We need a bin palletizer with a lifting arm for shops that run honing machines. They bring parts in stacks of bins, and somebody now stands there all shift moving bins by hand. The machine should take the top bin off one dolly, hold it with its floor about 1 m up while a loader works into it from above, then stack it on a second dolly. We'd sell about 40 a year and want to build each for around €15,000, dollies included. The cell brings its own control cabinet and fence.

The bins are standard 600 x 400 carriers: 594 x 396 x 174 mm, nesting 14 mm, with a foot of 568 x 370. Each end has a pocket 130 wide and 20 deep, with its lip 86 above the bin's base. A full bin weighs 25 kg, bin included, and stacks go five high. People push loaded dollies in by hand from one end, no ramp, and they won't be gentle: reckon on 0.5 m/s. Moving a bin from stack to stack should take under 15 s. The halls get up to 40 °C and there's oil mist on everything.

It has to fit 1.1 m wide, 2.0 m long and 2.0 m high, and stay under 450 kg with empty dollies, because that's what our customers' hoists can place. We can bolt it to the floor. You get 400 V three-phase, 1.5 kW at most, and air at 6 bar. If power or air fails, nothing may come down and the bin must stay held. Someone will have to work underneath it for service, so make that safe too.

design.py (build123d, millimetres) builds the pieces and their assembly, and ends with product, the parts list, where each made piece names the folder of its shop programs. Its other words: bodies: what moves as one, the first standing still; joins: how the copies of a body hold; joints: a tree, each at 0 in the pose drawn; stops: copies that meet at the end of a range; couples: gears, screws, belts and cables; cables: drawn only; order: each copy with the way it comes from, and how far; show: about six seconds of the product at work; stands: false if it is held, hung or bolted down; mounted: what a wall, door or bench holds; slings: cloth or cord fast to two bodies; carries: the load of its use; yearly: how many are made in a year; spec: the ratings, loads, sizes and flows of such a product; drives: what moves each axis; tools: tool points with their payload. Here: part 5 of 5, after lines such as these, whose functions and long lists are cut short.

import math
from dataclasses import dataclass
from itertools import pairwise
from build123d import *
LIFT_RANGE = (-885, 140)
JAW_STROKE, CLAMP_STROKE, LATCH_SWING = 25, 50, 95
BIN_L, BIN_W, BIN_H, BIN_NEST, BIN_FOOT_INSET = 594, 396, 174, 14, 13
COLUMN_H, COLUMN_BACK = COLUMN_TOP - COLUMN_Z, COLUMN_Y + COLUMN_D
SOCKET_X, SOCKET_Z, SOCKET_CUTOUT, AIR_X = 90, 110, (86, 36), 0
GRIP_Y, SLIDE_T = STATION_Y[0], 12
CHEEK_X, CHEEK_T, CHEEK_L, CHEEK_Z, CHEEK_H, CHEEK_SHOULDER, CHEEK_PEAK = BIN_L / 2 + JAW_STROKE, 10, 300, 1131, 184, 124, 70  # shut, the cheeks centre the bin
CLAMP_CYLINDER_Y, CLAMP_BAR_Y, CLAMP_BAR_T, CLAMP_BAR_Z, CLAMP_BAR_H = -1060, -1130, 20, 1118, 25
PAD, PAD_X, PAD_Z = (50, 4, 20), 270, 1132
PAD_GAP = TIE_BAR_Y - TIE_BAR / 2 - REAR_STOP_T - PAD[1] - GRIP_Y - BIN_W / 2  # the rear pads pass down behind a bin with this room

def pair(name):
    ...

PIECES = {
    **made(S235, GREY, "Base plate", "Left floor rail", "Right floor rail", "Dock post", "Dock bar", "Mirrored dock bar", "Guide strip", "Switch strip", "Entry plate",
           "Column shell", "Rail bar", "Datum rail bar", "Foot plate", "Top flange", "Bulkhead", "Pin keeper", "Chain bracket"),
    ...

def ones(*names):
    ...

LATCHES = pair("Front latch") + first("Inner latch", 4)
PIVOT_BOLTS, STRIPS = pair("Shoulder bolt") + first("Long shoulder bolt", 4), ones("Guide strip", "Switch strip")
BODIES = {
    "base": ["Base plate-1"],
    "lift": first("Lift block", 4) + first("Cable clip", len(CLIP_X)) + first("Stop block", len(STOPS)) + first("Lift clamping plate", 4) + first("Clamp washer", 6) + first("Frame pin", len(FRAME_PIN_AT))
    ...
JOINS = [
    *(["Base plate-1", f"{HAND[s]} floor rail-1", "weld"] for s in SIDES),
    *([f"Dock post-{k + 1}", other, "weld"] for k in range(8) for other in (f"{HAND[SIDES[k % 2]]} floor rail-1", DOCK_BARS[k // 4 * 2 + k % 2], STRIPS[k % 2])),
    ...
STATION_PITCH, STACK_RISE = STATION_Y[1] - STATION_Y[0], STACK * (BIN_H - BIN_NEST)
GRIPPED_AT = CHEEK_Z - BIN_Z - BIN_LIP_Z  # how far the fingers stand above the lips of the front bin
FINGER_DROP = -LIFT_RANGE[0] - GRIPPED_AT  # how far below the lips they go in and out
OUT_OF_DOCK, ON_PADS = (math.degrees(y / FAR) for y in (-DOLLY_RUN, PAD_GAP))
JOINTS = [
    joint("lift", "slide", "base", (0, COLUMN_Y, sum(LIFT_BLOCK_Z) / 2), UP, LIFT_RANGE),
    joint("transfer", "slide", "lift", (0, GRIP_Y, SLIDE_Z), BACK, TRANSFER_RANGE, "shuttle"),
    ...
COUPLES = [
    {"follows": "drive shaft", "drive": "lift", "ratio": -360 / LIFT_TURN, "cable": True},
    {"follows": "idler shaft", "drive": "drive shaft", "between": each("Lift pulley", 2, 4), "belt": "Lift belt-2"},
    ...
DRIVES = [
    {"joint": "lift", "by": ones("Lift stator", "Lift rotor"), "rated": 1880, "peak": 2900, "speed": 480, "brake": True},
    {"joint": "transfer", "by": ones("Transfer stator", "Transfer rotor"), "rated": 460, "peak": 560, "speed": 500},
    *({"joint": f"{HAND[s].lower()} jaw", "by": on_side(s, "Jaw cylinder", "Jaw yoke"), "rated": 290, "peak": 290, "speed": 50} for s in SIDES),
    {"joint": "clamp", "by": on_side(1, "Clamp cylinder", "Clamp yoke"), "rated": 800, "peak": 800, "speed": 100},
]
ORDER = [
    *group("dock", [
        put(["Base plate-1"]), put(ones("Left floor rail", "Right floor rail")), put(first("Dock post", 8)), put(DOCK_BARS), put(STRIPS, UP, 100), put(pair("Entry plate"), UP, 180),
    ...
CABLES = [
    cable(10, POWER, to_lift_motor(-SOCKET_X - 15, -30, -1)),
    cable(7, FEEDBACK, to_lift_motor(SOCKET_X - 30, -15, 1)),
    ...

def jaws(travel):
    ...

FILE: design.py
# The frame comes down with the rear pads clear of the bin. The shuttle then draws them up to it, and the bin is clamped while it still stands on its seat.
# So it is taken and set down with the shuttle that far short of each station.
CLAMP_SHUT = GRIP_Y - BIN_W / 2 + PAD_GAP - CLAMP_BAR_Y - PAD[1]

SHOW = [
    {"move": {"lift": LIFT_RANGE[0], "bin.slide": -LIFT_RANGE[0]}, "seconds": 2},
    {"move": {"transfer": -PAD_GAP, "bin.turn": ON_PADS}, "seconds": 0.1},
    {"move": jaws(JAW_STROKE), "seconds": 0.5},
    {"move": {"lift": -GRIPPED_AT, "bin.slide": GRIPPED_AT}, "seconds": 0.1},
    {"move": {"clamp": CLAMP_SHUT}, "seconds": 0.5},
    {"move": {"lift": STACK_RISE + 30 - GRIPPED_AT}, "seconds": 1.5},
    {"move": {"transfer": STATION_PITCH - PAD_GAP}, "seconds": 1.3},
    {"move": {"lift": STACK_RISE - GRIPPED_AT}, "seconds": 0.3},
    {"move": {"clamp": 0}, "seconds": 0.5},
    {"move": {"lift": STACK_RISE + LIFT_RANGE[0], "bin.slide": GRIPPED_AT + FINGER_DROP}, "seconds": 0.1},
    {"move": jaws(0), "seconds": 0.5},
    {"move": {"transfer": STATION_PITCH, "bin.turn": 0}, "seconds": 0.1},
    {"move": {"lift": 0, "bin.slide": STACK_RISE}, "seconds": 0.6},
]

PAYLOAD = 25

product = {
    "name": "Bin palletizer with lifting arm",
    "yearly": 40,
    "pieces": PIECES,
    "bodies": BODIES,
    "joins": JOINS,
    "joints": JOINTS,
    "stops": [{"joint": f"latch {k + 1}", "at": at, "between": [latch, stop]} for k, latch in enumerate(LATCHES) for at, stop in ((0, STRIPS[k % 2]), (LATCH_SWING, f"Stop pin-{k + 1}"))],
    "couples": COUPLES,
    "drives": DRIVES,
    "tools": [{"on": "Tie bar-1", "at": [0, GRIP_Y, CHEEK_Z], "payload_kg": PAYLOAD}],
    "slings": [["Lift chain-1", "base", "lift"], ["Transfer chain-1", "lift", "shuttle"]],  # plastic energy chains, which roll and are never pulled taut
    "cables": CABLES,
    "order": ORDER,
    "show": SHOW,
    "carries": [{"on": pair("Finger strip"), "newtons": 10 * PAYLOAD}],
    "stands": False,
    "mounted": ones("Base plate", "Left floor rail", "Right floor rail"),  # by six M12 floor anchors, which are left out
    "spec": {
        "grams": 354000, "size": [970, 1750, 1800], "volts": 400, "watts": 1500,
        "flows": [{"of": "air", "bar": 6, "in": [AIR_X, COLUMN_BACK + 20, SOCKET_Z], "out": [AIR_X, COLUMN_BACK - 14, SOCKET_Z], "bore": 6}],
    },
}
